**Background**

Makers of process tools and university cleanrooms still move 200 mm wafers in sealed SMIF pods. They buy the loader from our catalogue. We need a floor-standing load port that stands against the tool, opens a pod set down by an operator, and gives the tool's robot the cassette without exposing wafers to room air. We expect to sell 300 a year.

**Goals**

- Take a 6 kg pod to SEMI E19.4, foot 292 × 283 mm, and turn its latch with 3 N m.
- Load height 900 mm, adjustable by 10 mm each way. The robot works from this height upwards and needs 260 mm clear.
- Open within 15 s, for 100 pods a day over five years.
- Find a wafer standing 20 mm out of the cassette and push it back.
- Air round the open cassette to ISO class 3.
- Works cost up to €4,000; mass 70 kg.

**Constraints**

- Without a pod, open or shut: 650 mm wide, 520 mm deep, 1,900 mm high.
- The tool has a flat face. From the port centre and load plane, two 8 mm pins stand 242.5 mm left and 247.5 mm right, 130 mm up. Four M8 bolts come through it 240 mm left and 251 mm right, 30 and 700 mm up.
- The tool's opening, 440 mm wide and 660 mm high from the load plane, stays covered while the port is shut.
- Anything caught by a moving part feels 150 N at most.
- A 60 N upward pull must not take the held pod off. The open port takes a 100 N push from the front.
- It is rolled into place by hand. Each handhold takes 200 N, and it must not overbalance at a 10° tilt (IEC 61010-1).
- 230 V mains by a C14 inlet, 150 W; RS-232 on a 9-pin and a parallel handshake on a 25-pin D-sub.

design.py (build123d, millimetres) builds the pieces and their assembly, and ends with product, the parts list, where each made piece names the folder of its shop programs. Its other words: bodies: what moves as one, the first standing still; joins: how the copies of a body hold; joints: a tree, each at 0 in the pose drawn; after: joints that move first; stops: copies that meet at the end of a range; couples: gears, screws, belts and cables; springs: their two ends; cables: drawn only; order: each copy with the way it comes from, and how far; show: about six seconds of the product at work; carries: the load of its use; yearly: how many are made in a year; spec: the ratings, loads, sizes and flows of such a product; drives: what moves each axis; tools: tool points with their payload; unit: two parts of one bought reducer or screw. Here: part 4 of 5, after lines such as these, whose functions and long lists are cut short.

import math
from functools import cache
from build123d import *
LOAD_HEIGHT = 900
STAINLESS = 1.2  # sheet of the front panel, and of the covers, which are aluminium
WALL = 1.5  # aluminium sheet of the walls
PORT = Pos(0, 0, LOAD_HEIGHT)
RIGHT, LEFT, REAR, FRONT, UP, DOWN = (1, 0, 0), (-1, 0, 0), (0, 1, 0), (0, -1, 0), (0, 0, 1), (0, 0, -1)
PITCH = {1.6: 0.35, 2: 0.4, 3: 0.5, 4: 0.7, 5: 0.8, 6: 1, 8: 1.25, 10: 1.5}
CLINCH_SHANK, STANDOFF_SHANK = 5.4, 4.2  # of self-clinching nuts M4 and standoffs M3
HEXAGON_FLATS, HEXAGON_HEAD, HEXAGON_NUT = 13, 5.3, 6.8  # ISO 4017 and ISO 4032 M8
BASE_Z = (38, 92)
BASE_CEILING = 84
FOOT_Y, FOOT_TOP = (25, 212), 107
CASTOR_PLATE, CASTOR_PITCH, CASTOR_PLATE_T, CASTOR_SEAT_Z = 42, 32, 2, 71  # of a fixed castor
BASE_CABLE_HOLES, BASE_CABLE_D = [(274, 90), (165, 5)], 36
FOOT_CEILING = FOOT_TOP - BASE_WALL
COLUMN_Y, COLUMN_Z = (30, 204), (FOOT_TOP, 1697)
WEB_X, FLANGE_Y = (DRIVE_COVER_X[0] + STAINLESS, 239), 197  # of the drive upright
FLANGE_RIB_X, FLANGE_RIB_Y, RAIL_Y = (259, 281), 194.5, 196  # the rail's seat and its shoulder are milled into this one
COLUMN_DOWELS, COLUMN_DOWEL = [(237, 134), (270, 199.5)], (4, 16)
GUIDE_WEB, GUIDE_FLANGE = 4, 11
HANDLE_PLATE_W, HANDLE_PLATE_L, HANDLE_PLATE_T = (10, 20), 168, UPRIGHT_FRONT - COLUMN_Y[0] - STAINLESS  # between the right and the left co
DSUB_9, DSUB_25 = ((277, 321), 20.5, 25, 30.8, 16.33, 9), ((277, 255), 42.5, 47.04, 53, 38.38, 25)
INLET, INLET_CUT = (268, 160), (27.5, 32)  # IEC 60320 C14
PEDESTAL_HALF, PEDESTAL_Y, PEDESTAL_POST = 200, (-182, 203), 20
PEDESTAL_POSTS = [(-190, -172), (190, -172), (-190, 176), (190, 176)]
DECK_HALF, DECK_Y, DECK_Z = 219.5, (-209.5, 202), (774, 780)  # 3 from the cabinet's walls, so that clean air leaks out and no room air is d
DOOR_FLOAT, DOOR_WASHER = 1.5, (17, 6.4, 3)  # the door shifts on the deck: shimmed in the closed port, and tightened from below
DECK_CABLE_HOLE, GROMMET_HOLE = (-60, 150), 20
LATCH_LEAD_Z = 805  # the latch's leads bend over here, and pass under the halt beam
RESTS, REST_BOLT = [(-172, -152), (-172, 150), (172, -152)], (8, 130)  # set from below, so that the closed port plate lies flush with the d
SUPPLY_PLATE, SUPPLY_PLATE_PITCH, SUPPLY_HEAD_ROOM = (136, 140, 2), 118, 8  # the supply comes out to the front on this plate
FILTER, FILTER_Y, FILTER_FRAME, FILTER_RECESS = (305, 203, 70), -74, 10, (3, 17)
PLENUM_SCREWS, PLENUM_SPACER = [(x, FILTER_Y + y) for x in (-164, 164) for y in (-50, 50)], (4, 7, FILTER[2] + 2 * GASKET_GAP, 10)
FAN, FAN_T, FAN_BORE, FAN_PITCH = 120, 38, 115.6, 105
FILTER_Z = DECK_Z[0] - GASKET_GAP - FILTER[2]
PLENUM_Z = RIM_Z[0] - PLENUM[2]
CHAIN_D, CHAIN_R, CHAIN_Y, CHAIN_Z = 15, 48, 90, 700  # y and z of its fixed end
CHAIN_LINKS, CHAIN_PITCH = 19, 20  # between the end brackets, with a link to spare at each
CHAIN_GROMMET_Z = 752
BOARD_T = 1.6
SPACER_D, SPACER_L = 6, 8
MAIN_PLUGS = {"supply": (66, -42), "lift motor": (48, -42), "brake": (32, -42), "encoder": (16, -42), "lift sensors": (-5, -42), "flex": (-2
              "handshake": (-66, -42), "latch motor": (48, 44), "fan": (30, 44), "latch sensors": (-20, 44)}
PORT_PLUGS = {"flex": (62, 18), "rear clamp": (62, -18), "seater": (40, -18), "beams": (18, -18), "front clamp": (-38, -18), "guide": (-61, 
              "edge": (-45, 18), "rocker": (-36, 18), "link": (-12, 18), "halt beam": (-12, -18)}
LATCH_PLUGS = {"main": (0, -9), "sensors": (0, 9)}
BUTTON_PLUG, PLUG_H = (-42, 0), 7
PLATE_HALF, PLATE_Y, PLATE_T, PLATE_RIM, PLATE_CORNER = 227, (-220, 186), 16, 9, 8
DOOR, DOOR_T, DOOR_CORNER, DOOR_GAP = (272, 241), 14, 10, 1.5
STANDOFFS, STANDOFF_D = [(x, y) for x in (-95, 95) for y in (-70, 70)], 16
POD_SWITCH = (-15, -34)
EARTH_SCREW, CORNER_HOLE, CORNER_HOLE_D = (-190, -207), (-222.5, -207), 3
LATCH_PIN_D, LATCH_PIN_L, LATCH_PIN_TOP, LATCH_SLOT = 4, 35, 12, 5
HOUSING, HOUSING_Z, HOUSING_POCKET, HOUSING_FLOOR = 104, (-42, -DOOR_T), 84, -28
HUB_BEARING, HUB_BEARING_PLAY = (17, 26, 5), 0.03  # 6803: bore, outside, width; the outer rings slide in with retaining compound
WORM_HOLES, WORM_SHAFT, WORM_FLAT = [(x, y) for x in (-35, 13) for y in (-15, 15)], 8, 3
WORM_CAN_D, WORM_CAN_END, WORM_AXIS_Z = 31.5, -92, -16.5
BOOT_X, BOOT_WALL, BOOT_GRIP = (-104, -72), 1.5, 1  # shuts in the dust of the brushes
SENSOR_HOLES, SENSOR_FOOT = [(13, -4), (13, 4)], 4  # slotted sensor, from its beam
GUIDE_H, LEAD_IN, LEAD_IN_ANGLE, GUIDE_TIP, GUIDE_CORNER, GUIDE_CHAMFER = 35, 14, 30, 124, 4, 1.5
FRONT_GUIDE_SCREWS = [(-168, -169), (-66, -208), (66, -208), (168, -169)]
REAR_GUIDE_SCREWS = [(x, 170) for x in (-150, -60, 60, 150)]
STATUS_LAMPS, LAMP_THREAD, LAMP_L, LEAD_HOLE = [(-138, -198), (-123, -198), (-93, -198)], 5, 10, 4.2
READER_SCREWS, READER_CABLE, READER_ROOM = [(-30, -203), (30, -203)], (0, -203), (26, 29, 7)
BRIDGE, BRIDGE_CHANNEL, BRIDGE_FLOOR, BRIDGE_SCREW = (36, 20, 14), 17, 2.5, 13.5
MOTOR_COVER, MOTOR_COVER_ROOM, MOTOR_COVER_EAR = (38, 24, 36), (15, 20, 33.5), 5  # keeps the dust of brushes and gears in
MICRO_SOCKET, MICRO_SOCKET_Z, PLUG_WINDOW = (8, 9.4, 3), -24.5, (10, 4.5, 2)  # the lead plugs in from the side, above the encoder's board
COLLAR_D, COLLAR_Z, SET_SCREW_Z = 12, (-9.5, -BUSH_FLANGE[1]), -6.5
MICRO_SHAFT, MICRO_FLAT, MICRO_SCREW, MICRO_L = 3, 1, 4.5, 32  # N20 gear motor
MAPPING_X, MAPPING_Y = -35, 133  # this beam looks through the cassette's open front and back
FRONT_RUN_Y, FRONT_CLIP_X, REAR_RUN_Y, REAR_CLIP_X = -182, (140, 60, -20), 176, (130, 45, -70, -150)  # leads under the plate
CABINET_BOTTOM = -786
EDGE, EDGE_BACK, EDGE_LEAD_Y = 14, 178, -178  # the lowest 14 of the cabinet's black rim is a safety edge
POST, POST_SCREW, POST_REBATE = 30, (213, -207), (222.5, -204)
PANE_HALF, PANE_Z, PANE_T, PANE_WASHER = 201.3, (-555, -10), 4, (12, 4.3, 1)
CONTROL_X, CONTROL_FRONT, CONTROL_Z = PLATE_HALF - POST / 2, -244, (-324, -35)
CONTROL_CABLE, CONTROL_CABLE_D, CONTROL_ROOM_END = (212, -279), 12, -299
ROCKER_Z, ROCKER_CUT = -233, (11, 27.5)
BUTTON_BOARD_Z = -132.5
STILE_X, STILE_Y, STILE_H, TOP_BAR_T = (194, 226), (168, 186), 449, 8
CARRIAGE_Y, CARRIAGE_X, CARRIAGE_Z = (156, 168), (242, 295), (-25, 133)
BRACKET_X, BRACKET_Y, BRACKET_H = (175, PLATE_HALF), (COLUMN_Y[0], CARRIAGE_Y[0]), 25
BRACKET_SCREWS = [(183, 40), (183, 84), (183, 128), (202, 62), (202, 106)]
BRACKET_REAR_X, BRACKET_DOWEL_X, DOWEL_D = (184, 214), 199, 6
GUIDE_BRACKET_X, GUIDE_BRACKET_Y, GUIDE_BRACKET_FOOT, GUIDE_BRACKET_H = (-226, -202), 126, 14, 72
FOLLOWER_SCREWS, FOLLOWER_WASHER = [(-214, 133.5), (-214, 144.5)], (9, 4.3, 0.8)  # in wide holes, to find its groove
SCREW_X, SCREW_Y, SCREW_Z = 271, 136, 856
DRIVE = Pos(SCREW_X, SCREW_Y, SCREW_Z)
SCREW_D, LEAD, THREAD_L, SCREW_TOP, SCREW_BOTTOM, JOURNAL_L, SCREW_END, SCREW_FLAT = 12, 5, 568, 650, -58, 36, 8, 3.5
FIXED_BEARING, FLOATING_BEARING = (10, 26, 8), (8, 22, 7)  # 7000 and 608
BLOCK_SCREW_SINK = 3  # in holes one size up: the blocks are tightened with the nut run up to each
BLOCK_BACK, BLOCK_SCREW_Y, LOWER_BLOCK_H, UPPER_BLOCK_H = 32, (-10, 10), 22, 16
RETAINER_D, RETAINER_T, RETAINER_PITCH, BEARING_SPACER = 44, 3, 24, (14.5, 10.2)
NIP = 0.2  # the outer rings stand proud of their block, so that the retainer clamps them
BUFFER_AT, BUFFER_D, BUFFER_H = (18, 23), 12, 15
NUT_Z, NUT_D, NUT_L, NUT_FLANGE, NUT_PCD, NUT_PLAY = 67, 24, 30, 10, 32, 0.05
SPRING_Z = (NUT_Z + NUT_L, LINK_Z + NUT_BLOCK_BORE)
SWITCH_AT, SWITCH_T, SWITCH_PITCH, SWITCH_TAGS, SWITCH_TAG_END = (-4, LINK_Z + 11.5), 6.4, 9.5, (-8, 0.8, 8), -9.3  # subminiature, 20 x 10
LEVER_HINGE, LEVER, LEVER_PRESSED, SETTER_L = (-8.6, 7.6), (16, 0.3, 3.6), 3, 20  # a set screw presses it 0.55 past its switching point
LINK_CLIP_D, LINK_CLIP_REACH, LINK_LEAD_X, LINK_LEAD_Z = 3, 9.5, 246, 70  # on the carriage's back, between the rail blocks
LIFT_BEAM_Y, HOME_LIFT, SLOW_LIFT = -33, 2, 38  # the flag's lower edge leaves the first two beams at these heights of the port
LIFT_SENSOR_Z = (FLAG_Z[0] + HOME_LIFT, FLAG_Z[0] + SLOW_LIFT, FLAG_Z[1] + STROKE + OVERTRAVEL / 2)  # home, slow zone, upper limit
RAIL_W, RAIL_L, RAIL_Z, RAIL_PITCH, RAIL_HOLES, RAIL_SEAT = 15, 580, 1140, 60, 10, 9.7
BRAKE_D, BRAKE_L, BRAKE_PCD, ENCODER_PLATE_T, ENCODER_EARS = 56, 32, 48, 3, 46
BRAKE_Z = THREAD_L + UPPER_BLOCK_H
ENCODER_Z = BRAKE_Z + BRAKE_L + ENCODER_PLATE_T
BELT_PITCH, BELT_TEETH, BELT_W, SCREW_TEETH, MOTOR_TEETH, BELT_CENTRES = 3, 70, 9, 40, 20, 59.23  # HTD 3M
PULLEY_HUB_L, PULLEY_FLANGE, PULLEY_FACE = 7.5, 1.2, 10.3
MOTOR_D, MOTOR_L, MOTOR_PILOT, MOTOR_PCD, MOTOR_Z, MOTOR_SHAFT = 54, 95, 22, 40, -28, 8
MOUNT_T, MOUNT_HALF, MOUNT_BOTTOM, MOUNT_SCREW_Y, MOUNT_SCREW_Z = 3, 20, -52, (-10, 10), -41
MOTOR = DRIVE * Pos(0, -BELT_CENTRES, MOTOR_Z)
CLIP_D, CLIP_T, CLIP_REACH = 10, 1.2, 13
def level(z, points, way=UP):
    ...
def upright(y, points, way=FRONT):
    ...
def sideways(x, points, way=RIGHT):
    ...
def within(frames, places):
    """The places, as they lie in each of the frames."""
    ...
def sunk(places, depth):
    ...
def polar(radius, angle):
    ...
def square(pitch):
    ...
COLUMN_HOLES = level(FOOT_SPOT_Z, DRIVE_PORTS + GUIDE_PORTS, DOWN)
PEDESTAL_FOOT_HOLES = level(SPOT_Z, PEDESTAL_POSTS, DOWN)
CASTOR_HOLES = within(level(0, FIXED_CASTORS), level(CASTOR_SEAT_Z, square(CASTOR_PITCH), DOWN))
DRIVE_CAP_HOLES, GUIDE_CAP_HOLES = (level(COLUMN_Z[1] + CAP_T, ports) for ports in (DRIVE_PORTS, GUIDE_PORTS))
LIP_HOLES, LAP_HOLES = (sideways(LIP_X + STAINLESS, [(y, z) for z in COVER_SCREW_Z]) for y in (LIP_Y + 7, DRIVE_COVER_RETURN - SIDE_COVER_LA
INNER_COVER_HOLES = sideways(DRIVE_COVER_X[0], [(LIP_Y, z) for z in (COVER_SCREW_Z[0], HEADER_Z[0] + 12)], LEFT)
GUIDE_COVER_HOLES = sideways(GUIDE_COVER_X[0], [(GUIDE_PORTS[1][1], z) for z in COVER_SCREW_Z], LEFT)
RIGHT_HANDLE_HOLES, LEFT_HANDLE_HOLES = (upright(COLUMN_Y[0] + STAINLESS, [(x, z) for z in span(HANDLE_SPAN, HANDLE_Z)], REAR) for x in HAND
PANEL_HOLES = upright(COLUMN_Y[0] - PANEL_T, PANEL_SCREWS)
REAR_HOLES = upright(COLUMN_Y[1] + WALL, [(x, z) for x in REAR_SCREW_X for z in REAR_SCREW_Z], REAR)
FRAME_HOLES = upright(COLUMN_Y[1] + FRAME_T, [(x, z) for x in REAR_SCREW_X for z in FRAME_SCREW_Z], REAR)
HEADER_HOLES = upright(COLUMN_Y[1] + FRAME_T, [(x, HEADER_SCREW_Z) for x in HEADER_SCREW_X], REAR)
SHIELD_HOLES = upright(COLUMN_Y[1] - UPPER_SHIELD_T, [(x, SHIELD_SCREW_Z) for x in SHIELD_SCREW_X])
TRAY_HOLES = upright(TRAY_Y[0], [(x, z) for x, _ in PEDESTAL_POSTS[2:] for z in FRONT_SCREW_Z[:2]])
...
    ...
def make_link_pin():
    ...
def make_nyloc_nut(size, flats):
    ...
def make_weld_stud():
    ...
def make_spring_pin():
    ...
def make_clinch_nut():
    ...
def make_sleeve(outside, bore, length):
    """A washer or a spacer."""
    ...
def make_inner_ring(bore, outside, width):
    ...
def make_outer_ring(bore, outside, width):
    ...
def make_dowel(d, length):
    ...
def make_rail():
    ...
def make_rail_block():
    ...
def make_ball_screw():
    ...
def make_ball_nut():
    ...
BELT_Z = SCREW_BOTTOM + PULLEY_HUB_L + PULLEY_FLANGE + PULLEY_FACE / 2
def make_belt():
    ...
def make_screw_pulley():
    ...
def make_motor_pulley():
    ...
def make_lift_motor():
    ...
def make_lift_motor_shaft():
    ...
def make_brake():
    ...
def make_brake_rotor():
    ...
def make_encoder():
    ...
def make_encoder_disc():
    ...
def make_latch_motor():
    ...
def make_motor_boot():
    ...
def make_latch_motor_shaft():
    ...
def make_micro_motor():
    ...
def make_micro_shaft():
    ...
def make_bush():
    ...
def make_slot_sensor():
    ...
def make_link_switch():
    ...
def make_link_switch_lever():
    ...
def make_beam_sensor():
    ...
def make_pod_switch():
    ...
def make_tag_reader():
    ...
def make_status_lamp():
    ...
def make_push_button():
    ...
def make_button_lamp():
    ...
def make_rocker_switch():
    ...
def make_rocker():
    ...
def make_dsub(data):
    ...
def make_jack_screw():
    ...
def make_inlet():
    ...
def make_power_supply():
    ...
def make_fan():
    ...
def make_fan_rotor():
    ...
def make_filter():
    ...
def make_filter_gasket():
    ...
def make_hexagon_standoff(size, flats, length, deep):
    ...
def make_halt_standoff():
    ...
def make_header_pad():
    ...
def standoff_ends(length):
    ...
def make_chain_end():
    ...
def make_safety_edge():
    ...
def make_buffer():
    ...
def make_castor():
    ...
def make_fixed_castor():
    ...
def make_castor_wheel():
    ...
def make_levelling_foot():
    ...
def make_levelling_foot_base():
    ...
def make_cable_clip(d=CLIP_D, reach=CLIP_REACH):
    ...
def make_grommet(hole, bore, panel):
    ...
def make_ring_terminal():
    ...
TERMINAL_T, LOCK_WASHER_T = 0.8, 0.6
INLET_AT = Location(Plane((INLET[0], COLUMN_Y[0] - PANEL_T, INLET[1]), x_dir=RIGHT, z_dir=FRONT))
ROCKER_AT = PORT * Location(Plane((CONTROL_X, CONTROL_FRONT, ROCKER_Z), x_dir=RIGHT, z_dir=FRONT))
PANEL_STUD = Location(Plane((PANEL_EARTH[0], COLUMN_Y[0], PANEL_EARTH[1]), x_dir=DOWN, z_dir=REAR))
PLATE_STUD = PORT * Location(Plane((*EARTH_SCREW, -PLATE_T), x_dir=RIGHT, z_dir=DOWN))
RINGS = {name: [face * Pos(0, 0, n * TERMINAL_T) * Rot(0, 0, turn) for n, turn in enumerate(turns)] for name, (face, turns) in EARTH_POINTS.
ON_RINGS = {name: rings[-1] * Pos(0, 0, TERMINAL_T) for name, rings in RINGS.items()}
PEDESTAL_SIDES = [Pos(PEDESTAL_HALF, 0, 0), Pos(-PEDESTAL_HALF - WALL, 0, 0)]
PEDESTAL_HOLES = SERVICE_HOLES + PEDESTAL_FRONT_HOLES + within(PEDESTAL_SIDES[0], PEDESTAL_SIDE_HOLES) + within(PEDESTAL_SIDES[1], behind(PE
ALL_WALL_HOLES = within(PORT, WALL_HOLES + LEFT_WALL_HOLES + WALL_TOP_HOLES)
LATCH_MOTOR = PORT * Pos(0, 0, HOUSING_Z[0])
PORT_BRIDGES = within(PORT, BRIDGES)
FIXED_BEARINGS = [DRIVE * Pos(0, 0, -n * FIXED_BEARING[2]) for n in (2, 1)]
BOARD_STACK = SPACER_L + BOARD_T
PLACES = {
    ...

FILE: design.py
    "Link clip": within(PORT, LINK_CLIPS),
    "Fixed bearing inner": FIXED_BEARINGS,
    "Fixed bearing outer": FIXED_BEARINGS,
    "Lock nut": [DRIVE * Pos(0, 0, -LOWER_BLOCK_H - 5 * n) for n in (1, 2)],  # the second jams the first
    "Buffer": within(DRIVE, level(-NIP, [BUFFER_AT]) + level(THREAD_L, [BUFFER_AT], DOWN)),
    "Mount washer": within(MOTOR, sunk(MOUNT_HOLES, -MOUNT_T)),
    "Lift sensor": LIFT_SENSORS,
    "Column clip": FIXED_CLIPS,
}

CAP, BUTTON, FLAT, SET = "ISO4762", "ISO7380", "ISO10642", "ISO4026"
SCREWS = {  # standard, size, length, places
    "Column screw": (CAP, 6, 20, COLUMN_HOLES),
    "Pedestal foot screw": (CAP, 6, 20, PEDESTAL_FOOT_HOLES),
    "Castor screw": (CAP, 5, 10, sunk(CASTOR_HOLES, -CASTOR_PLATE_T)),
    "Cap screw": (FLAT, 6, 20, DRIVE_CAP_HOLES + GUIDE_CAP_HOLES),
    "Cover screw": (BUTTON, 4, 6, LIP_HOLES + LAP_HOLES + GUIDE_COVER_HOLES),
    "Inner cover screw": (BUTTON, 4, 6, INNER_COVER_HOLES),
    "Right handle screw": (CAP, 4, 30, sunk(RIGHT_HANDLE_HOLES, -HANDLE_PLATE_T - GUIDE_FLANGE)),
    "Left handle screw": (CAP, 4, 30, sunk(LEFT_HANDLE_HOLES, -HANDLE_PLATE_T - GUIDE_FLANGE)),
    "Panel screw": (BUTTON, 3, 6, PANEL_HOLES),
    "Rear plate screw": (BUTTON, 4, 10, sunk(REAR_HOLES, -LOCK_WASHER_T)),
    "Frame screw": (FLAT, 5, 16, FRAME_HOLES),
    "Header bar screw": (FLAT, 4, 16, HEADER_HOLES),
    "Shield screw": (BUTTON, 4, 12, SHIELD_HOLES),
    "Deck screw": (CAP, 6, 20, level(DECK_Z[1], PEDESTAL_POSTS)),
    "Chain screw": (BUTTON, 4, 8, FIXED_CHAIN_HOLES + within(PORT, MOVING_CHAIN_HOLES)),
    "Pedestal screw": (BUTTON, 4, 8, sunk(PEDESTAL_HOLES, -LOCK_WASHER_T)),
    "Tray screw": (BUTTON, 4, 10, TRAY_HOLES),
    "Supply screw": (CAP, 3, 4, sunk(within(SUPPLY, SUPPLY_THREADS), -SUPPLY_PLATE[2])),
    "Supply plate screw": (CAP, 4, 8, SUPPLY_PLATE_HOLES),
    "Main board screw": (CAP, 3, 8, sunk(MAIN_BOARD_SEATS, -BOARD_STACK)),
    "Earth screw": (BUTTON, 4, 10, EARTH_HOLES),
    "Upright earth screw": (CAP, 4, 8, sunk([ON_RINGS["upright"]], -LOCK_WASHER_T)),
    "Spacer screw": (CAP, 4, 12, level(DECK_Z[1], PLENUM_SCREWS)),
    "Plenum screw": (CAP, 4, 12, PLENUM_HOLES),
    "Fan screw": (CAP, 4, 45, FAN_HOLES),
    "Standoff screw": (CAP, 6, 20, sunk(PLACES["Door washer"], -DOOR_WASHER[2])),
    "Standoff stud": (SET, 6, 16, level(LOAD_HEIGHT - DOOR_T - 9.5, STANDOFFS, DOWN)),
    "Housing screw": (CAP, 4, 35, within(PORT, HOUSING_HOLES)),
    "Latch motor screw": (CAP, 4, 14, level(LOAD_HEIGHT + HOUSING_FLOOR - 4.5, WORM_HOLES)),
    "Latch sensor screw": (CAP, 3, 10, within(PLACES["Latch sensor"], level(SENSOR_FOOT, SENSOR_HOLES))),
    "Latch board screw": (CAP, 3, 16, within(PORT, sunk(LATCH_BOARD_SEATS, -BOARD_STACK))),
    "Pod guide screw": (CAP, 4, 40, level(LOAD_HEIGHT + GUIDE_H - 5, FRONT_GUIDE_SCREWS + REAR_GUIDE_SCREWS)),
    "Reader screw": (CAP, 3, 40, level(LOAD_HEIGHT + 3.5, READER_SCREWS, DOWN)),
    "Bridge screw": (CAP, 3, 25, within(PORT_BRIDGES, sunk(BRIDGE_HOLES, -MOTOR_COVER_EAR))),
    "Gear motor screw": (CAP, 1.6, 4, within(PORT_BRIDGES, MICRO_HOLES)),
    "Shaft set screw": (SET, 3, 4, within(PORT_BRIDGES[:2], upright(MICRO_FLAT + 4, [(0, SET_SCREW_Z)], REAR))),
    "Seater set screw": (SET, 3, 8, within(PORT_BRIDGES[2], upright(MICRO_FLAT + 8, [(0, SET_SCREW_Z)], REAR))),
    "Beam sensor screw": (CAP, 3, 16, within(within(PORT, BEAM_SENSORS), sunk(BEAM_HOLES, -10))),
    "Halt sensor screw": (CAP, 3, 14, within(within(PORT, HALT_SENSORS), sunk(BEAM_HOLES, -10))),
    "Port board screw": (CAP, 3, 16, within(PORT, sunk(PORT_BOARD_SEATS, -BOARD_STACK))),
    "Plate clip screw": (BUTTON, 4, 8, within(PLACES["Plate clip"], sunk(CLIP_HOLE, -2 * CLIP_T))),
    "Plate earth screw": (CAP, 4, 20, level(LOAD_HEIGHT - 4.5, [EARTH_SCREW])),
    "Post screw": (CAP, 5, 16, within(PORT, sunk(POST_HOLES, 5.2))),
    "Sill screw": (FLAT, 4, 40, within(PORT, SILL_HOLES)),
    "Window screw": (BUTTON, 4, 12, within(PORT, WINDOW_HOLES)),
    "Wall screw": (BUTTON, 4, 8, sunk(ALL_WALL_HOLES, -LOCK_WASHER_T)),
    "Wall clip screw": (BUTTON, 4, 10, within(PORT, WALL_CLIP_HOLES)),
    "Control housing screw": (FLAT, 3, 30, within(PORT, CONTROL_HOLES)),
    "Button board screw": (CAP, 3, 8, within(PORT, sunk(BUTTON_BOARD_SEATS, -BOARD_T))),
    "Stile foot screw": (CAP, 5, 25, level(LOAD_HEIGHT - PLATE_T, ALL_STILE_PORTS, DOWN)),
    "Stile screw": (FLAT, 4, 25, within(PORT, STILE_HOLES)),
    "Top bar screw": (FLAT, 5, 16, level(LOAD_HEIGHT + STILE_H + TOP_BAR_T, ALL_STILE_PORTS)),
    "Strip screw": (BUTTON, 3, 12, within(PORT, sunk(WIPER_HOLES, -WALL))),
    "Bracket screw": (CAP, 5, 30, level(LOAD_HEIGHT + BRACKET_H - 5.5, BRACKET_SCREWS)),
    "Bracket rear screw": (CAP, 5, 20, within(PORT, sunk(BRACKET_REAR_HOLES, 5.5))),
    "Gusset foot screw": (CAP, 4, 30, within(PORT, sunk(GUSSET_FOOT_HOLES, 4.5))),
    "Gusset rear screw": (CAP, 4, 16, within(PORT, sunk(GUSSET_REAR_HOLES, 4.5))),
    "Follower screw": (CAP, 4, 30, sunk(PLACES["Follower washer"], -FOLLOWER_WASHER[2])),
    "Rail screw": (CAP, 4, 16, sunk(RAIL_SCREW_HOLES, -RAIL_SEAT)),
    "Rail block screw": (CAP, 4, 16, within(PORT, RAIL_BLOCK_HOLES)),
    "Nut block screw": (CAP, 4, 55, within(DRIVE, NUT_BLOCK_HOLES)),
    "Ball nut screw": (CAP, 4, 20, within(DRIVE, sunk(NUT_HOLES, -NUT_FLANGE))),
    "Link switch screw": (CAP, 2, 12, within(DRIVE * LINK_SWITCH, sunk(SWITCH_HOLES, -SWITCH_T))),
    "Link set screw": (SET, 3, SETTER_L, within(DRIVE, level(LEVER_TIP.Z - SETTER_L, [SETTER_AT], DOWN))),
    "Link clip screw": (BUTTON, 4, 8, within(PORT, sunk(LINK_CLIP_HOLES, -2 * CLIP_T))),
    "Flag screw": (BUTTON, 3, 6, within(DRIVE, sunk(FLAG_HOLES, -STAINLESS))),
    "Bearing block screw": (BUTTON, 5, 16, sunk(BLOCK_HOLES, BLOCK_SCREW_SINK)),
    "Retainer screw": (CAP, 3, 10, within(DRIVE, level(RETAINER_T, square(RETAINER_PITCH)))),
    "Brake screw": (CAP, 3, 40, within(DRIVE, level(ENCODER_Z, BRAKE_SCREWS))),
    "Encoder screw": (CAP, 3, 4, within(DRIVE, level(ENCODER_Z + 2, ENCODER_SCREWS))),
    "Screw pulley set screw": (SET, 4, 5, within(DRIVE, sideways(SCREW_FLAT + 5, [(0, SCREW_BOTTOM + PULLEY_HUB_L / 2)]))),
    "Motor pulley set screw": (SET, 4, 5, within(DRIVE, sideways(SCREW_FLAT + 5, [(-BELT_CENTRES, SCREW_BOTTOM + PULLEY_HUB_L / 2)]))),
    "Motor screw": (CAP, 4, 10, within(MOTOR, level(-MOUNT_T, MOTOR_SCREWS, DOWN))),
    "Mount screw": (CAP, 5, 10, within(MOTOR, sunk(MOUNT_HOLES, -MOUNT_T - 1))),
    "Lift sensor screw": (CAP, 3, 10, within(LIFT_SENSORS, level(SENSOR_FOOT, SENSOR_HOLES))),
    "Column clip screw": (BUTTON, 4, 8, within(FIXED_CLIPS, sunk(CLIP_HOLE, -2 * CLIP_T))),
}


def fitted(name):
    standard, size, length, places = SCREWS[name]
    return [place * make_screw(standard, size, length) for place in places]


if __name__ == "__main__":
    assembly = Compound(children=[
        Location() * make_base(),  # Base-1
        *[place * make_levelling_foot() for place in PLACES["Levelling foot"]],  # Levelling foot
        *[place * make_levelling_foot_base() for place in PLACES["Levelling foot base"]],  # Levelling foot base
        *[place * make_foot_sleeve() for place in PLACES["Foot sleeve"]],  # Foot sleeve
        *[place * make_hexagon_nut(10, 16, 5) for place in PLACES["Foot nut"]],  # Foot nut
        Pos(*BASE_CABLE_HOLES[0], FOOT_CEILING) * make_grommet(BASE_CABLE_D, 30, FOOT_TOP - FOOT_CEILING),  # Foot grommet-1
        Pos(*BASE_CABLE_HOLES[1], BASE_CEILING) * make_grommet(BASE_CABLE_D, 30, BASE_Z[1] - BASE_CEILING),  # Base grommet-1
        *[place * make_castor() for place in PLACES["Castor"]],  # Castor
        *[place * make_castor_wheel() for place in PLACES["Castor wheel"]],  # Castor wheel
        *[place * make_fixed_castor() for place in PLACES["Fixed castor"]],  # Fixed castor
        *[place * make_castor_wheel() for place in PLACES["Fixed castor wheel"]],  # Fixed castor wheel
        *[place * make_dowel(*COLUMN_DOWEL) for place in PLACES["Column dowel"]],  # Column dowel
        Location() * make_drive_upright(),  # Drive upright-1
        Location() * make_guide_upright(),  # Guide upright-1
        Location() * make_drive_cover(),  # Drive cover-1
        Location() * make_side_cover(),  # Side cover-1
        *[place * make_clinch_nut() for place in PLACES["Cover nut"]],  # Cover nut
        Location() * make_guide_cover(),  # Guide cover-1
        Location() * make_drive_cap(),  # Drive cap-1
        Location() * make_guide_cap(),  # Guide cap-1
        *[place * make_handle() for place in PLACES["Handle"]],  # Handle
        *[place * make_ferrule() for place in PLACES["Ferrule"]],  # Ferrule
        Location() * make_right_handle_plate(),  # Right handle plate-1
        Location() * make_left_handle_plate(),  # Left handle plate-1
        Location() * make_connector_panel(),  # Connector panel-1
        Pos(DSUB_9[0][0], COLUMN_Y[0], DSUB_9[0][1]) * make_dsub(DSUB_9),  # Serial socket-1
        Pos(DSUB_25[0][0], COLUMN_Y[0], DSUB_25[0][1]) * make_dsub(DSUB_25),  # Handshake socket-1
        *[place * make_jack_screw() for place in PLACES["Jack screw"]],  # Jack screw
        INLET_AT * make_inlet(),  # Mains inlet-1
        PANEL_STUD * make_weld_stud(),  # Earth stud-1
        *[place * make_hexagon_nut(3, 5.5, 2.4) for place in PLACES["Panel nut"]],  # Panel nut
        Location() * make_header_bar(),  # Header bar-1
        Location() * make_header_pad(),  # Header pad-1
        Location() * make_mounting_frame(),  # Mounting frame-1
        Location() * make_upper_shield(),  # Upper shield-1
        Location() * make_rear_plate(),  # Rear plate-1
        *[place * make_sleeve(8, 4.3, LOCK_WASHER_T) for place in PLACES["Rear plate washer"]],  # Rear plate washer
        *[place * make_pedestal_post() for place in PLACES["Pedestal post"]],  # Pedestal post
        Location() * make_deck(),  # Deck-1
        *[place * make_sleeve(*DOOR_WASHER) for place in PLACES["Door washer"]],  # Door washer

        *[place * make_hexagon_nut(REST_BOLT[0], HEXAGON_FLATS, HEXAGON_NUT) for place in PLACES["Rest nut"]],  # Rest nut
        *[place * make_rest_bolt() for place in PLACES["Rest bolt"]],  # Rest bolt
        Pos(*DECK_CABLE_HOLE, DECK_Z[0]) * make_grommet(GROMMET_HOLE, 14, DECK_Z[1] - DECK_Z[0]),  # Grommet-1
        Location() * make_pedestal_front(),  # Pedestal front-1
        Location() * make_service_panel(),  # Service panel-1
        PEDESTAL_SIDES[1] * make_pedestal_side(),  # Pedestal side-1
        Location() * make_chain_side(),  # Chain side-1
        CHAIN_GROMMET[0] * make_grommet(GROMMET_HOLE, 14, WALL),  # Chain grommet-1
        *[place * make_chain_end() for place in PLACES["Chain end"]],  # Chain end
        *[place * make_sleeve(8, 4.3, LOCK_WASHER_T) for place in PLACES["Pedestal washer"]],  # Pedestal washer
        Location() * make_tray(),  # Tray-1
        SUPPLY * make_power_supply(),  # Power supply-1
        Location() * make_supply_plate(),  # Supply plate-1
        *[place * make_clinch_nut() for place in PLACES["Supply plate nut"]],  # Supply plate nut
        MAIN_BOARD_AT * make_main_board(),  # Main board-1
        *[place * make_sleeve(STANDOFF_SHANK, 3, 10) for place in PLACES["Main board standoff"]],  # Main board standoff
        *[place * make_ring_terminal() for place in PLACES["Earth terminal"]],  # Earth terminal
        *[place * make_sleeve(8, 4.3, LOCK_WASHER_T) for place in PLACES["Earth washer"]],  # Earth washer
        *[place * make_hexagon_nut(4, 7, 3.2) for place in PLACES["Earth nut"]],  # Earth nut
        Pos(0, FILTER_Y, FILTER_Z) * make_filter(),  # Filter-1
        *[place * make_filter_gasket() for place in PLACES["Filter gasket"]],  # Filter gasket
        BLOWER * make_plenum(),  # Plenum-1
        Location() * make_plenum_rim(),  # Plenum rim-1
        *[place * make_hexagon_standoff(*PLENUM_SPACER) for place in PLACES["Plenum spacer"]],  # Plenum spacer
        BLOWER * make_fan(),  # Fan-1
        BLOWER * make_fan_rotor(),  # Fan rotor-1
        *[place * make_nyloc_nut(4, 7) for place in PLACES["Fan nut"]],  # Fan nut
        *[place * make_door_standoff() for place in PLACES["Door standoff"]],  # Door standoff
        PORT * make_port_door(),  # Port door-1
        *[place * make_registration_pin() for place in PLACES["Registration pin"]],  # Registration pin
        PORT * Pos(*POD_SWITCH) * make_pod_switch(),  # Pod switch-1
        PORT * make_latch_housing(),  # Latch housing-1
        PORT * make_latch_hub(),  # Latch hub-1
        *[place * make_dowel(LATCH_PIN_D, LATCH_PIN_L) for place in PLACES["Latch pin"]],  # Latch pin
        *[place * make_inner_ring(*HUB_BEARING) for place in PLACES["Hub bearing inner"]],  # Hub bearing inner
        *[place * make_outer_ring(*HUB_BEARING) for place in PLACES["Hub bearing outer"]],  # Hub bearing outer
        LATCH_MOTOR * make_latch_motor(),  # Latch motor-1
        LATCH_MOTOR * make_latch_motor_shaft(),  # Latch motor shaft-1
        LATCH_MOTOR * sideways(BOOT_X[1], [(0, WORM_AXIS_Z)], LEFT)[0] * make_motor_boot(),  # Motor boot-1
        *[place * make_slot_sensor() for place in PLACES["Latch sensor"]],  # Latch sensor
        PORT * LATCH_BOARD_AT * make_latch_board(),  # Latch board-1
        *[place * make_sleeve(SPACER_D, 3.2, SPACER_L) for place in PLACES["Latch board spacer"]],  # Latch board spacer
        PORT * make_port_plate(),  # Port plate-1
        PORT * make_front_guide(),  # Front guide-1
        PORT * make_rear_guide(),  # Rear guide-1
        *[place * make_status_lamp() for place in PLACES["Status lamp"]],  # Status lamp
        PORT * Pos(0, 0, GUIDE_H) * make_reader_cover(),  # Reader cover-1
        PORT * Pos(0, 0, GUIDE_H) * make_tag_reader(),  # Tag reader-1
        *[place * make_motor_bridge() for place in PLACES["Motor bridge"]],  # Motor bridge
        *[place * make_motor_cover() for place in PLACES["Motor cover"]],  # Motor cover
        *[place * make_micro_motor() for place in PLACES["Gear motor"]],  # Gear motor
        *[place * make_micro_shaft() for place in PLACES["Gear motor shaft"]],  # Gear motor shaft
        *[place * make_bush() for place in PLACES["Clamp bush"]],  # Clamp bush
        *[place * make_clamp_shaft() for place in PLACES["Clamp shaft"]],  # Clamp shaft
        *[place * make_clamp_finger() for place in PLACES["Clamp finger"]],  # Clamp finger
        *[place * make_spring_pin() for place in PLACES["Finger pin"]],  # Finger pin
        PORT * SEATER_BRIDGE * make_seater_arm(),  # Seater arm-1
        *[place * make_beam_sensor() for place in PLACES["Beam emitter"]],  # Beam emitter
        *[place * make_beam_sensor() for place in PLACES["Beam receiver"]],  # Beam receiver
        *[place * make_halt_standoff() for place in PLACES["Halt beam standoff"]],  # Halt beam standoff
        PORT * PORT_BOARD_AT * make_port_board(),  # Port board-1
        *[place * make_sleeve(SPACER_D, 3.2, SPACER_L) for place in PLACES["Port board spacer"]],  # Port board spacer
        *[place * make_cable_clip() for place in PLACES["Plate clip"]],  # Plate clip
        PLATE_STUD * make_sleeve(8, 4.3, LOCK_WASHER_T),  # Plate earth washer-1
        RINGS["plate"][0] * make_ring_terminal(),  # Plate earth terminal-1
        PORT * make_right_post(),  # Right post-1
        PORT * upright(PLATE_Y[0], [CONTROL_CABLE], REAR)[0] * make_grommet(CONTROL_CABLE_D, 9, POST),  # Post grommet-1
        PORT * make_left_post(),  # Left post-1
        PORT * make_sill(),  # Sill-1
        PORT * make_front_panel(),  # Front panel-1
        PORT * make_window(),  # Window-1
        PORT * make_window_retainer(),  # Window retainer-1
        *[place * make_sleeve(*PANE_WASHER) for place in PLACES["Window washer"]],  # Window washer
        *[place * make_nyloc_nut(4, 7) for place in PLACES["Window nut"]],  # Window nut
        PORT * make_right_wall(),  # Right wall-1
        PORT * make_left_wall(),  # Left wall-1
        PORT * make_safety_edge(),  # Safety edge-1
        *[place * make_sleeve(8, 4.3, LOCK_WASHER_T) for place in PLACES["Wall washer"]],  # Wall washer
        *[place * make_cable_clip() for place in PLACES["Wall clip"]],  # Wall clip
        *[place * make_nyloc_nut(4, 7) for place in PLACES["Wall clip nut"]],  # Wall clip nut
        PORT * make_control_housing(),  # Control housing-1
        PORT * BUTTON_BOARD_AT * make_button_board(),  # Button board-1
        *[place * make_push_button() for place in PLACES["Push button"]],  # Push button
        *[place * make_button_lamp() for place in PLACES["Button lamp"]],  # Button lamp
        ROCKER_AT * make_rocker_switch(),  # Power switch-1
        ROCKER_AT * make_rocker(),  # Power rocker-1
        PORT * make_right_stile(),  # Right stile-1
        PORT * make_left_stile(),  # Left stile-1
        PORT * make_top_bar(),  # Top bar-1
        PORT * make_inner_shield(),  # Inner shield-1
        PORT * make_shield_strip(),  # Shield strip-1
        *[place * make_strip_clip() for place in PLACES["Strip clip"]],  # Strip clip
        *[place * make_nyloc_nut(3, 5.5) for place in PLACES["Strip nut"]],  # Strip nut
        PORT * make_carriage_plate(),  # Carriage plate-1
        PORT * sunk(DOWEL_HOLE, 10)[0] * make_dowel(DOWEL_D, 20),  # Carriage dowel-1
        PORT * make_lift_bracket(),  # Lift bracket-1
        PORT * make_gusset(),  # Gusset-1
        PORT * make_guide_bracket(),  # Guide bracket-1
        PORT * Pos(0, 0, GUIDE_BRACKET_FOOT) * make_follower(),  # Follower-1
        *[place * make_sleeve(*FOLLOWER_WASHER) for place in PLACES["Follower washer"]],  # Follower washer
        Pos(SCREW_X, RAIL_Y, RAIL_Z) * make_rail(),  # Rail-1
        *[place * make_rail_block() for place in PLACES["Rail block"]],  # Rail block
        DRIVE * make_ball_screw(),  # Ball screw-1
        DRIVE * Pos(0, 0, NUT_Z) * make_ball_nut(),  # Ball nut-1
        DRIVE * make_nut_block(),  # Nut block-1
        DRIVE * make_nut_plate(),  # Nut plate-1
        DRIVE * Pos(0, 0, SPRING_Z[0]) * make_link_spring(),  # Link spring-1
        *[place * make_link_pin() for place in PLACES["Link pin"]],  # Link pin
        DRIVE * LINK_SWITCH * make_link_switch(),  # Link switch-1
        DRIVE * LINK_SWITCH * make_link_switch_lever(),  # Link switch lever-1
        *[place * make_hexagon_nut(3, 5.5, 2.4) for place in PLACES["Link set nut"]],  # Link set nut
        *[place * make_cable_clip(LINK_CLIP_D, LINK_CLIP_REACH) for place in PLACES["Link clip"]],  # Link clip
        DRIVE * make_flag(),  # Flag-1
        DRIVE * make_lower_bearing_block(),  # Lower bearing block-1
        DRIVE * make_upper_bearing_block(),  # Upper bearing block-1
        *[place * make_inner_ring(*FIXED_BEARING) for place in PLACES["Fixed bearing inner"]],  # Fixed bearing inner
        *[place * make_outer_ring(*FIXED_BEARING) for place in PLACES["Fixed bearing outer"]],  # Fixed bearing outer
        DRIVE * Pos(0, 0, THREAD_L) * make_inner_ring(*FLOATING_BEARING),  # Floating bearing inner-1
        DRIVE * Pos(0, 0, THREAD_L) * make_outer_ring(*FLOATING_BEARING),  # Floating bearing outer-1
        DRIVE * make_bearing_retainer(),  # Bearing retainer-1
        DRIVE * Pos(0, 0, -LOWER_BLOCK_H) * make_bearing_spacer(),  # Bearing spacer-1
        *[place * make_hexagon_nut(10, 16, 5) for place in PLACES["Lock nut"]],  # Lock nut
        *[place * make_buffer() for place in PLACES["Buffer"]],  # Buffer
        DRIVE * Pos(0, 0, BRAKE_Z) * make_brake(),  # Brake-1
        DRIVE * Pos(0, 0, BRAKE_Z) * make_brake_rotor(),  # Brake rotor-1
        DRIVE * Pos(0, 0, BRAKE_Z + BRAKE_L) * make_encoder_plate(),  # Encoder plate-1
        DRIVE * Pos(0, 0, ENCODER_Z) * make_encoder(),  # Encoder-1
        DRIVE * Pos(0, 0, ENCODER_Z) * make_encoder_disc(),  # Encoder disc-1
        DRIVE * Pos(0, 0, SCREW_BOTTOM) * make_screw_pulley(),  # Screw pulley-1
        DRIVE * Pos(0, -BELT_CENTRES, SCREW_BOTTOM) * make_motor_pulley(),  # Motor pulley-1
        DRIVE * Pos(0, 0, BELT_Z) * Rot(0, 0, -90) * make_belt(),  # Belt-1
        MOTOR * make_motor_mount(),  # Motor mount-1
        *[place * make_sleeve(10, 5.3, 1) for place in PLACES["Mount washer"]],  # Mount washer
        MOTOR * make_lift_motor(),  # Lift motor-1
        MOTOR * make_lift_motor_shaft(),  # Lift motor shaft-1
        *[place * make_slot_sensor() for place in PLACES["Lift sensor"]],  # Lift sensor
        *[place * make_cable_clip() for place in PLACES["Column clip"]],  # Column clip
        *fitted("Column screw"),  # Column screw
        *fitted("Pedestal foot screw"),  # Pedestal foot screw
        *fitted("Castor screw"),  # Castor screw
        *fitted("Cap screw"),  # Cap screw
        *fitted("Cover screw"),  # Cover screw
        *fitted("Inner cover screw"),  # Inner cover screw
        *fitted("Right handle screw"),  # Right handle screw
        *fitted("Left handle screw"),  # Left handle screw
        *fitted("Panel screw"),  # Panel screw
        *fitted("Rear plate screw"),  # Rear plate screw
        *fitted("Frame screw"),  # Frame screw
        *fitted("Header bar screw"),  # Header bar screw
        *fitted("Shield screw"),  # Shield screw
        *fitted("Deck screw"),  # Deck screw
        *fitted("Chain screw"),  # Chain screw
        *fitted("Pedestal screw"),  # Pedestal screw
        *fitted("Tray screw"),  # Tray screw
        *fitted("Supply screw"),  # Supply screw
        *fitted("Supply plate screw"),  # Supply plate screw
        *fitted("Main board screw"),  # Main board screw
        *fitted("Earth screw"),  # Earth screw
        *fitted("Upright earth screw"),  # Upright earth screw
        *fitted("Spacer screw"),  # Spacer screw
        *fitted("Plenum screw"),  # Plenum screw
        *fitted("Fan screw"),  # Fan screw
        *fitted("Standoff screw"),  # Standoff screw
        *fitted("Standoff stud"),  # Standoff stud
        *fitted("Housing screw"),  # Housing screw
        *fitted("Latch motor screw"),  # Latch motor screw
        *fitted("Latch sensor screw"),  # Latch sensor screw
        *fitted("Latch board screw"),  # Latch board screw
        *fitted("Pod guide screw"),  # Pod guide screw
        *fitted("Reader screw"),  # Reader screw
        *fitted("Bridge screw"),  # Bridge screw
        *fitted("Gear motor screw"),  # Gear motor screw
        *fitted("Shaft set screw"),  # Shaft set screw
        *fitted("Seater set screw"),  # Seater set screw
        *fitted("Beam sensor screw"),  # Beam sensor screw
        *fitted("Halt sensor screw"),  # Halt sensor screw
        *fitted("Port board screw"),  # Port board screw
        *fitted("Plate clip screw"),  # Plate clip screw
        *fitted("Plate earth screw"),  # Plate earth screw
        *fitted("Post screw"),  # Post screw
        *fitted("Sill screw"),  # Sill screw
        *fitted("Window screw"),  # Window screw
        *fitted("Wall screw"),  # Wall screw
        *fitted("Wall clip screw"),  # Wall clip screw
        *fitted("Control housing screw"),  # Control housing screw
        *fitted("Button board screw"),  # Button board screw
        *fitted("Stile foot screw"),  # Stile foot screw
        *fitted("Stile screw"),  # Stile screw
        *fitted("Top bar screw"),  # Top bar screw
        *fitted("Strip screw"),  # Strip screw
        *fitted("Bracket screw"),  # Bracket screw
        *fitted("Bracket rear screw"),  # Bracket rear screw
        *fitted("Gusset foot screw"),  # Gusset foot screw
        *fitted("Gusset rear screw"),  # Gusset rear screw
        *fitted("Follower screw"),  # Follower screw
        *fitted("Rail screw"),  # Rail screw
        *fitted("Rail block screw"),  # Rail block screw
        *fitted("Nut block screw"),  # Nut block screw
        *fitted("Ball nut screw"),  # Ball nut screw
        *fitted("Link switch screw"),  # Link switch screw
        *fitted("Link set screw"),  # Link set screw
        *fitted("Link clip screw"),  # Link clip screw
        *fitted("Flag screw"),  # Flag screw
        *fitted("Bearing block screw"),  # Bearing block screw
        *fitted("Retainer screw"),  # Retainer screw
        *fitted("Brake screw"),  # Brake screw
        *fitted("Encoder screw"),  # Encoder screw
        *fitted("Screw pulley set screw"),  # Screw pulley set screw
        *fitted("Motor pulley set screw"),  # Motor pulley set screw
        *fitted("Motor screw"),  # Motor screw
        *fitted("Mount screw"),  # Mount screw
        *fitted("Lift sensor screw"),  # Lift sensor screw
        *fitted("Column clip screw"),  # Column clip screw
    ])


# ---------------------------------------------------------------- The product

def copies(*names):
    """Every copy of the pieces named; a name that ends in a number is one copy."""
    count = lambda name: len(SCREWS[name][3] if name in SCREWS else PLACES.get(name, [0]))
    return [copy for name in names for copy in ([name] if name[-1].isdigit() else [f"{name}-{n + 1}" for n in range(count(name))])]


def made(material, finish, *names):
    return {name: {"folder": name.lower().replace(" ", "_"), "material": material, "finish": finish} for name in names}


def bought(what, material, finish, grams, threads=(), **words):
    return {"bought": what, "material": material, "finish": finish, "grams": grams, **({"threads": list(threads)} if threads else {}), **words}


def threads(places, size, depth, male=False, pitch=None):
    return [{"male": male, "d": size, "pitch": pitch or PITCH[size], "from": tuple(place.position), "to": tuple(end.position)}
            for place, end in zip(places, sunk(places, depth))]


def put(*names, way=UP, travel=40, **words):
    return [{"put": copies(*names), "from": tuple(way), "travel": travel, **words}]


def along(*names, travel=12, only=slice(None)):
    """Screws, nuts and the like go in along their own axes; those that point one way make one step."""
    steps = {}
    for name in names:
        places, length = (SCREWS[name][3], SCREWS[name][2] + 2) if name in SCREWS else (PLACES[name], travel)
        for copy, place in list(zip(copies(name), places))[only]:
            way = tuple(round(v, 4) + 0 for v in Plane(place).z_dir)
            steps.setdefault((name, way), {"put": [], "from": way, "travel": length})["put"].append(copy)
    return list(steps.values())


def group(name, *steps, **way):
    """Built aside, then put in as one."""
    return [{"group": name, "steps": [step for some in steps for step in some]}, {"put": ["@" + name], "from": way.pop("way", UP), "travel": 60, **way}]


def paired(first, second, how):
    firsts, seconds = copies(first), copies(second)
    return [[one, seconds[n % len(seconds)], how] for n, one in enumerate(firsts)]


def run(body, d, *corners):
    """A cable's way on one body: straight between the corners, and bent round each of them."""
    points = [Vector(corner) for corner in corners]
    ways = [(b - a).normalized() for a, b in zip(points, points[1:])]
    stations = [(points[0], ways[0])]
    for corner, before, after in zip(points[1:], ways, ways[1:]):
        reach = 3.4 * d * math.tan(math.radians(before.get_angle(after)) / 2)
        stations += [(corner - before * reach, before), (corner + after * reach, after)]
    return [[body, [round(v, 1) for v in point], [round(v, 3) for v in way]] for point, way in stations + [(points[-1], ways[-1])]]


def cable(d, finish, *legs):
    return {"d": d, "finish": finish + " plastic", "through": [station for body, *corners in legs for station in run(body, d, *corners)]}


def plug(board, at, rise):
    """The top of a board's plug, and a point above it."""
    return [tuple((board * Pos(*at, BOARD_T + PLUG_H + up)).position) for up in (0, rise)]


def under_base(lane):
    """From the pedestal under the base's deck into the drive column, in one of the lanes of the two holes."""
    (x1, y1), (x0, y0) = BASE_CABLE_HOLES
    dx, dy = polar(11.5, 40 * lane + 10) if lane < 9 else polar(4, 90 * lane)
    z = 60 - 0.6 * (dx + dy)
    return [(x0 + dx, y0 + dy, 125), (x0 + dx, y0 + dy, z), (x1 - dy, y1 - dx, z), (x1 - dy, y1 - dx, 125)]


def rise(lane, z):
    """A point in the drive column, above a lane."""
    return *under_base(lane)[3][:2], z


def into_column(lane, z=150):
    return [(*under_base(lane)[0][:2], z), *under_base(lane)[1:3]]


def from_main(name, lane):
    """From a plug on the main board's lower edge into the drive column."""
    top, out = plug(MAIN_BOARD_AT, MAIN_PLUGS[name], 22 + 5 * lane)
    return [top, out, (*out[:2], 215), *into_column(lane)]


def up_column(name, lane, x):
    """On past the lift motor, in front of it."""
    return [*from_main(name, lane), rise(lane, 480), (x, 40, 640)]


def ring_lead(name, n, straight=12):
    """The end of an earth ring's barrel, and a point in line with it."""
    return [tuple((RINGS[name][n] * Pos(18 + out, 0, 2.2)).position) for out in (0, straight)]


CLIP_AXIS = CLIP_D / 2 + CLIP_T
BUNDLE_X, DROP_Y, RUN_Z = POST_REBATE[0] - CLIP_AXIS, WALL_CLIPS[1].position.Y, LOAD_HEIGHT - PLATE_T - CLIP_AXIS
CHAIN_X = (PEDESTAL_HALF + WALL + POST_REBATE[0]) / 2
MOVING_Y, MOVING_Z = MOVING_CHAIN_END.position.Y, LOAD_HEIGHT + MOVING_CHAIN_END.position.Z
LOOP_Z = CHAIN_Z - (CHAIN_LINKS * CHAIN_PITCH - math.pi * CHAIN_R) / 2  # the bend's height at half stroke


def on_port_board(name, drop):
    return plug(PORT * PORT_BOARD_AT, PORT_PLUGS[name], drop)


def down_wall(name, across, out):
    """From a plug of the port board to the clips at the front of the right wall; across and out give the place in the bundle."""
    return [*on_port_board(name, 16), (BUNDLE_X - out, DROP_Y + across, 810)]


def to_controls(name, across, out, in_hole, until):
    """On through the post into the control housing."""
    *_, (x, y, _) = way = down_wall(name, across, out)
    hole_x, hole_z = CONTROL_CABLE[0] + in_hole[0], LOAD_HEIGHT + CONTROL_CABLE[1] + in_hole[1]
    return [*way, (x, y, hole_z), (hole_x, PLATE_Y[0] + POST + 6, hole_z), (hole_x, until, hole_z)]


def through_chain(before, across, *after):
    """Out of the pedestal and down into the energy chain; from its other end up the right wall, through a clip."""
    fixed, moving = CHAIN_Y + across, MOVING_Y - across
    return (("frame", *before, (165, fixed, CHAIN_GROMMET_Z), (CHAIN_X, fixed, CHAIN_GROMMET_Z), (CHAIN_X, fixed, LOOP_Z)),
            ("lift", (CHAIN_X, moving, MOVING_Z), (CHAIN_X, moving, 580), (BUNDLE_X, moving, 660), (BUNDLE_X, moving, 800), *after))


def clipped(run_y, lane, until):
    """Past the rests, and leftward through the clips under the port plate until that x."""
    dy, dz = polar(3.2, 60 * lane) if lane else (0, 0)
    return [(190, run_y - math.copysign(40, run_y), 853), (190, run_y + dy, RUN_Z + dz), (until, run_y + dy, RUN_Z + dz)]

def harness():
    supply = [[tuple((SUPPLY * Pos(x, -40.75 + 9.5 * n, 19.5)).position) for x in (71, 110)] for n in range(7)]  # L, N, earth, 0 V, 0 V, 24 V, 24 V
    # IEC 60320 C14: seen from outside with the earth pin up, the line pin is the left one
    inlet = {name: [tuple((INLET_AT * Pos(x, y, -z)).position) for z in (32, 50)] for name, x, y in (("L", -7, 3), ("N", 7, 3), ("earth", 0, 7))}
    panel_in, panel_out, upright_in, tray_out = ring_lead("panel", 0, 11), ring_lead("panel", 1), ring_lead("upright", 0, 30), ring_lead("tray", 1, 25)
    motor_end = lambda bridge: [tuple((PORT * bridge * Pos(0, MICRO_SOCKET[1] + out, MICRO_SOCKET_Z - BRIDGE[2])).position) for out in (16, 0)]
    beam_end = lambda n, out: [tuple((PORT * (BEAM_SENSORS + HALT_SENSORS)[n] * Pos(-5.5 - x, 0, -5)).position) for x in (out, 0)]
    link_end = [tuple((DRIVE * LINK_SWITCH * Pos(SWITCH_TAGS[1], SWITCH_TAG_END - up, SWITCH_T / 2)).position) for up in (14, 0)]
    link_y, link_z = CARRIAGE_Y[1] + LINK_CLIP_D / 2 + CLIP_T, LOAD_HEIGHT + LINK_LEAD_Z
    latch_plug = {name: plug(PORT * LATCH_BOARD_AT, at, 14) for name, at in LATCH_PLUGS.items()}
    deck_x, deck_y = DECK_CABLE_HOLE

    def to_deck(name, x):
        top, out = plug(MAIN_BOARD_AT, MAIN_PLUGS[name], 30)
        return [top, out, (*out[:2], 480), (x, deck_y, 620)]

    def lift_sensor(n, lane):
        across, out = polar(2.5, 120 * n)
        x, y, z, beside = WEB_X[1] + CLIP_AXIS + out, FIXED_CLIPS[0].position.Y + across, SCREW_Z + LIFT_SENSOR_Z[n], 251 + 3 * n
        last = [(beside, 41, 1000), (beside, y, 1060), (x, y, 1110), (x, y, z)] if n == 2 else [(beside, 41, z - 6), (WEB_X[1] + 8, 72, z)]
        return [*from_main("lift sensors", lane), rise(lane, 360), (x, y, 425), (x, y, 715), (beside, y, 745), (beside, 41, 785), *last,
                (WEB_X[1] + 2, SCREW_Y + LIFT_BEAM_Y - 17, z)]

    def under_plate(d, colour, name, run_y, lane, until, *after):
        return cable(d, colour, ("lift", *on_port_board(name, 14), *clipped(run_y, lane, until), *after))

    fan_top, fan_out = plug(MAIN_BOARD_AT, MAIN_PLUGS["fan"], 20)
    feed_top, feed_out = plug(MAIN_BOARD_AT, MAIN_PLUGS["supply"], 18)
    flex_top, flex_out = plug(MAIN_BOARD_AT, MAIN_PLUGS["flex"], 32)
    brake_z, encoder_z, fan_z = SCREW_Z + BRAKE_Z + 20, SCREW_Z + ENCODER_Z + 10, PLENUM_Z - 20
    lamp_z, button_z, edge_z, tabs_y = LOAD_HEIGHT + GUIDE_H, LOAD_HEIGHT + BUTTON_BOARD_Z + BUTTON_PLUG[0], LOAD_HEIGHT + CABINET_BOTTOM, CONTROL_FRONT + 17.7
    return [
        cable(2.5, "brown", ("frame", *supply[0], *into_column(9), rise(9, inlet["L"][1][2]), inlet["L"][0])),
        cable(2.5, "blue", ("frame", *supply[1], *into_column(8), rise(8, inlet["N"][1][2]), inlet["N"][0])),
        cable(2.5, "green", ("frame", inlet["earth"][0], *[(INLET[0], 72, z) for z in (inlet["earth"][0][2], panel_in[1][2])], *panel_in[::-1])),
        cable(2.5, "green", ("frame", *panel_out, (panel_out[1][0], *upright_in[1][1:]), *upright_in[::-1])),
        cable(2.5, "green", ("frame", *ring_lead("tray", 0), (100, 50, 143), *into_column(3, 143), rise(3, 158), *ring_lead("upright", 1)[::-1])),
        cable(2.5, "green", ("frame", *supply[2], *tray_out[::-1])),
        cable(2.5, "green", *through_chain([*ring_lead("flex", 0), (20, 105, 145), (20, 105, 420)], 2.8, (205, -100, 840), *clipped(FRONT_RUN_Y, 0, -60),
                                           *ring_lead("plate", 0, 22)[::-1])),
        *[cable(2.5, colour, ("frame", *supply[n], (x, y, supply[n][1][2]), (x, y, feed_out[2]), (x, *feed_top[1:])))
          for colour, n, x, y in (("black", 4, feed_out[0] + 2, feed_out[1]), ("red", 6, feed_out[0] - 2, feed_out[1] - 4))],
        cable(5.5, "grey", *through_chain([flex_top, flex_out, (*flex_out[:2], 420)], -1.6, *on_port_board("flex", 22)[::-1])),
        cable(CHAIN_D, "black", ("frame", (CHAIN_X, CHAIN_Y, CHAIN_Z), (CHAIN_X, CHAIN_Y, LOOP_Z)),
              ("lift", (CHAIN_X, MOVING_Y, MOVING_Z - 1), (CHAIN_X, MOVING_Y, MOVING_Z))),
        cable(4.5, "black", ("frame", *up_column("lift motor", 0, 284), (284, 40, 945), (284, 72, 945), (284, 72, SCREW_Z + MOTOR_Z + MOTOR_L))),
        cable(3, "red", ("frame", *up_column("brake", 1, 290), (290, 40, brake_z), (SCREW_X, 85, brake_z), (SCREW_X, SCREW_Y - BRAKE_D / 2, brake_z))),
        cable(4, "grey", ("frame", *up_column("encoder", 2, 296), (296, 40, encoder_z), (252, 95, encoder_z), (252, SCREW_Y - 10, encoder_z))),
        *[cable(3, "grey", ("frame", *lift_sensor(n, lane))) for n, lane in enumerate((4, 5, 11))],
        *[cable(d, "grey", ("frame", *from_main(name, lane), rise(lane, z), (x, 55, z), (x, COLUMN_Y[0] + 10, z)))
          for name, lane, d, ((x, z), *_) in (("serial", 6, 3.5, DSUB_9), ("handshake", 7, 5, DSUB_25))],
        cable(3, "black", ("frame", fan_top, fan_out, (*fan_out[:2], fan_z), (45, FILTER_Y + FAN, fan_z), (45, FILTER_Y + FAN / 2, fan_z))),
        cable(3.5, "black", ("frame", *to_deck("latch motor", deck_x - 3), (deck_x - 3, deck_y, LATCH_LEAD_Z), (-125, 105, 820), (-125, 0, 841.5), (-100, 0, 841.5))),
        cable(4, "grey", ("frame", *to_deck("latch sensors", deck_x + 3), (deck_x + 3, deck_y, LATCH_LEAD_Z), (*latch_plug["main"][1][:2], LATCH_LEAD_Z), latch_plug["main"][0])),
        *[cable(3, "grey", ("frame", *latch_plug["sensors"], (side, 34, 843), (side, 34, 879), tuple((PORT * sensor * Pos(7, 3 * side / 2, 7)).position)))
          for side, sensor in zip((2, -2), LATCH_SENSORS)],
        cable(3, "grey", ("frame", *latch_plug["sensors"], (-45, 50, 813), (POD_SWITCH[0], -34, 813), (*POD_SWITCH, LOAD_HEIGHT - DOOR_T - 10))),
        under_plate(3, "grey", "rear clamp", REAR_RUN_Y, 4, 12, *motor_end(REAR_BRIDGE)),
        under_plate(3, "grey", "seater", REAR_RUN_Y, 5, 112, *motor_end(SEATER_BRIDGE)),
        under_plate(3, "grey", "front clamp", FRONT_RUN_Y, 6, 12, *motor_end(FRONT_BRIDGE)),
        under_plate(3, "black", "beams", FRONT_RUN_Y, 1, MAPPING_X, *beam_end(0, 15)),
        under_plate(3, "black", "beams", REAR_RUN_Y, 1, -190, *beam_end(1, 34.5)),
        under_plate(3, "black", "beams", REAR_RUN_Y, 3, MAPPING_X, *beam_end(2, 15)),
        cable(3, "black", ("lift", *on_port_board("beams", 14), (185, 70, 853), *beam_end(3, 29.5))),
        under_plate(3, "black", "halt beam", REAR_RUN_Y, 2, -195, *beam_end(4, 26.5)),
        cable(3, "black", ("lift", *on_port_board("halt beam", 14), (190, 70, 845), *beam_end(5, 21.5))),
        cable(3, "black", ("lift", *on_port_board("link", 14), (208, 100, 853), (210, 148, 867), (LINK_LEAD_X, link_y, 867), (LINK_LEAD_X, link_y, link_z),
                           (280, link_y, link_z), (301, link_y + 3, link_z), *link_end)),  # two cores, soldered to the tags and sleeved
        under_plate(3, "grey", "guide", FRONT_RUN_Y, 5, 45, (25, READER_CABLE[1], 860), (*READER_CABLE, 860), (*READER_CABLE, lamp_z + 0.5)),
        *[under_plate(3, "black", "guide", FRONT_RUN_Y, 2 + n, -40, (-65, y, 862), (x, y, 862), (x, y, lamp_z - LAMP_L)) for n, (x, y) in enumerate(STATUS_LAMPS)],
        cable(4, "grey", ("lift", *to_controls("buttons", 2.5, 0, (2.3, 0), -236), (CONTROL_X + 8.5, -234, LOAD_HEIGHT + CONTROL_CABLE[1] + 26),
                          (CONTROL_X + 8.5, -224, button_z - 42), (CONTROL_X, -224, button_z - 18), (CONTROL_X, -226, button_z - 5))),
        cable(3.5, "grey", ("lift", *to_controls("rocker", -1, 2.5, (-2.5, 0), tabs_y), (CONTROL_X, tabs_y, LOAD_HEIGHT + ROCKER_Z - 8))),  # two cores, soldered to the tabs and sleeved
        cable(3, "black", ("lift", *down_wall("edge", -2.5, 0), (BUNDLE_X, DROP_Y - 2.5, edge_z + 70), (BUNDLE_X, EDGE_LEAD_Y, edge_z + 25), (BUNDLE_X, EDGE_LEAD_Y, edge_z))),
    ]


RAIL = "profile rail 15, 580 long"
BALL_SCREW = "ball screw and nut 12 x 5, thread 568 long, ends machined, 8.8 kN"
LIFT_MOTOR = "brushed DC servo motor 24 V 60 W, 3000 rpm, 0.19 N m, 54 x 95, with suppression capacitors"
LATCH_GEAR_MOTOR = "DC motor with self-locking worm gearbox, 24 V 0.6 A, 10 rpm, 3.5 N m, D shaft 8"
MICRO_MOTOR = "micro metal gear motor N20, 12 V, 30 rpm, 0.06 N m, encoder with side socket"
BRAKE = "spring-applied brake 1 N m, 24 V, bore 8, 56 x 32, flange, hand release lever"
ENCODER = "optical kit encoder, 500 lines, 5 V, bore 8, cover with shaft hole"
LEVELLING_FOOT = "levelling foot, fixed base M10 x 80, base 50, 150 kg"
CASTOR = "swivel castor 40 x 18, M10 x 15, 61 high, 40 kg"
FIXED_CASTOR = "fixed castor 40 x 18, plate 42 x 42, 60 high, 40 kg"
AXIAL_FAN = "high-pressure axial fan 120 x 120 x 38, 24 V 19 W, 290 m3/h, 220 Pa"
ROCKER_SWITCH = "rocker switch 31 x 13.5, red, 1-pole, 6 A, 230 V"
MICROSWITCH = "subminiature microswitch 20 x 10 with hinge lever, gold contacts, 0.1 A, 30 V"
ANGULAR_BEARING = "angular contact ball bearing 7000, 10 x 26 x 8"
SLOT_SENSOR = bought("slotted optical sensor 5 V, gap 4.5, limit and home switch", "pc", "black plastic", 2)
CLIP = bought("nylon P-clip 10 mm, 10 wide, M4, black", "pa6", "black plastic", 0.9)
TOOTHED_WASHER = bought("toothed lock washer M4, DIN 6798 A", "stainless steel", "stainless steel", 0.15)
RING_TERMINAL = bought("ring terminal M4, insulated", "copper", "tin", 1)
SPACER = bought("aluminium spacer 6 x 3.2 x 8", "aluminium", "aluminium", 0.45)
BLACK = "#141518 anodised aluminium"


def grommet(size, grams):
    return bought("rubber grommet " + size, "rubber", "black rubber", grams, flexible=True)


def standoff(size, flats, length, deep, material, finish, grams):
    return bought(f"hexagon standoff M{size} x {length}, female-female, {flats} across flats, {material}", material, finish, grams, threads(standoff_ends(length), size, deep))


LIFTED = [
    "Port plate", "Front guide", "Rear guide", "Pod guide screw", "Status lamp", "Reader cover", "Tag reader", "Reader screw", "Motor bridge", "Motor cover",
    "Bridge screw", "Gear motor", "Gear motor screw", "Clamp bush", "Beam emitter", "Beam receiver", "Beam sensor screw", "Port board", "Port board spacer",
    "Port board screw", "Plate clip", "Plate clip screw", "Plate earth screw", "Plate earth washer", "Plate earth terminal", "Earth washer-5", "Earth nut-4",
    "Post grommet", "Wall washer", "Wall clip", "Wall clip screw", "Wall clip nut", "Right post", "Left post", "Post screw", "Sill", "Sill screw", "Front panel",
    "Window", "Window retainer", "Window screw", "Window nut", "Right wall", "Left wall", "Wall screw", "Safety edge", "Chain end-2", "Chain screw-3", "Chain screw-4",
    "Control housing", "Control housing screw", "Button board", "Button board screw", "Push button", "Button lamp", "Power switch", "Power rocker", "Right stile",
    "Left stile", "Stile foot screw", "Stile screw", "Top bar", "Top bar screw", "Inner shield", "Shield strip", "Strip clip", "Strip screw", "Strip nut",
    "Carriage plate", "Carriage dowel", "Lift bracket", "Bracket screw", "Bracket rear screw", "Gusset", "Gusset foot screw", "Gusset rear screw", "Guide bracket",
    "Follower", "Follower washer", "Follower screw", "Rail block", "Rail block screw", "Nut block", "Nut block screw", "Flag", "Flag screw", "Link pin", "Link switch",
    "Link switch lever", "Link switch screw", "Link clip", "Link clip screw", "Halt beam standoff", "Halt sensor screw", "Window washer"]


def earthed(ring, rings, washer, last):
    """The rings of one earth stud, its toothed washer, and its nut or screw."""
    return [step for n in rings for step in along(ring, only=slice(n - 1, n))] + along("Earth washer", only=slice(washer - 1, washer)) + last
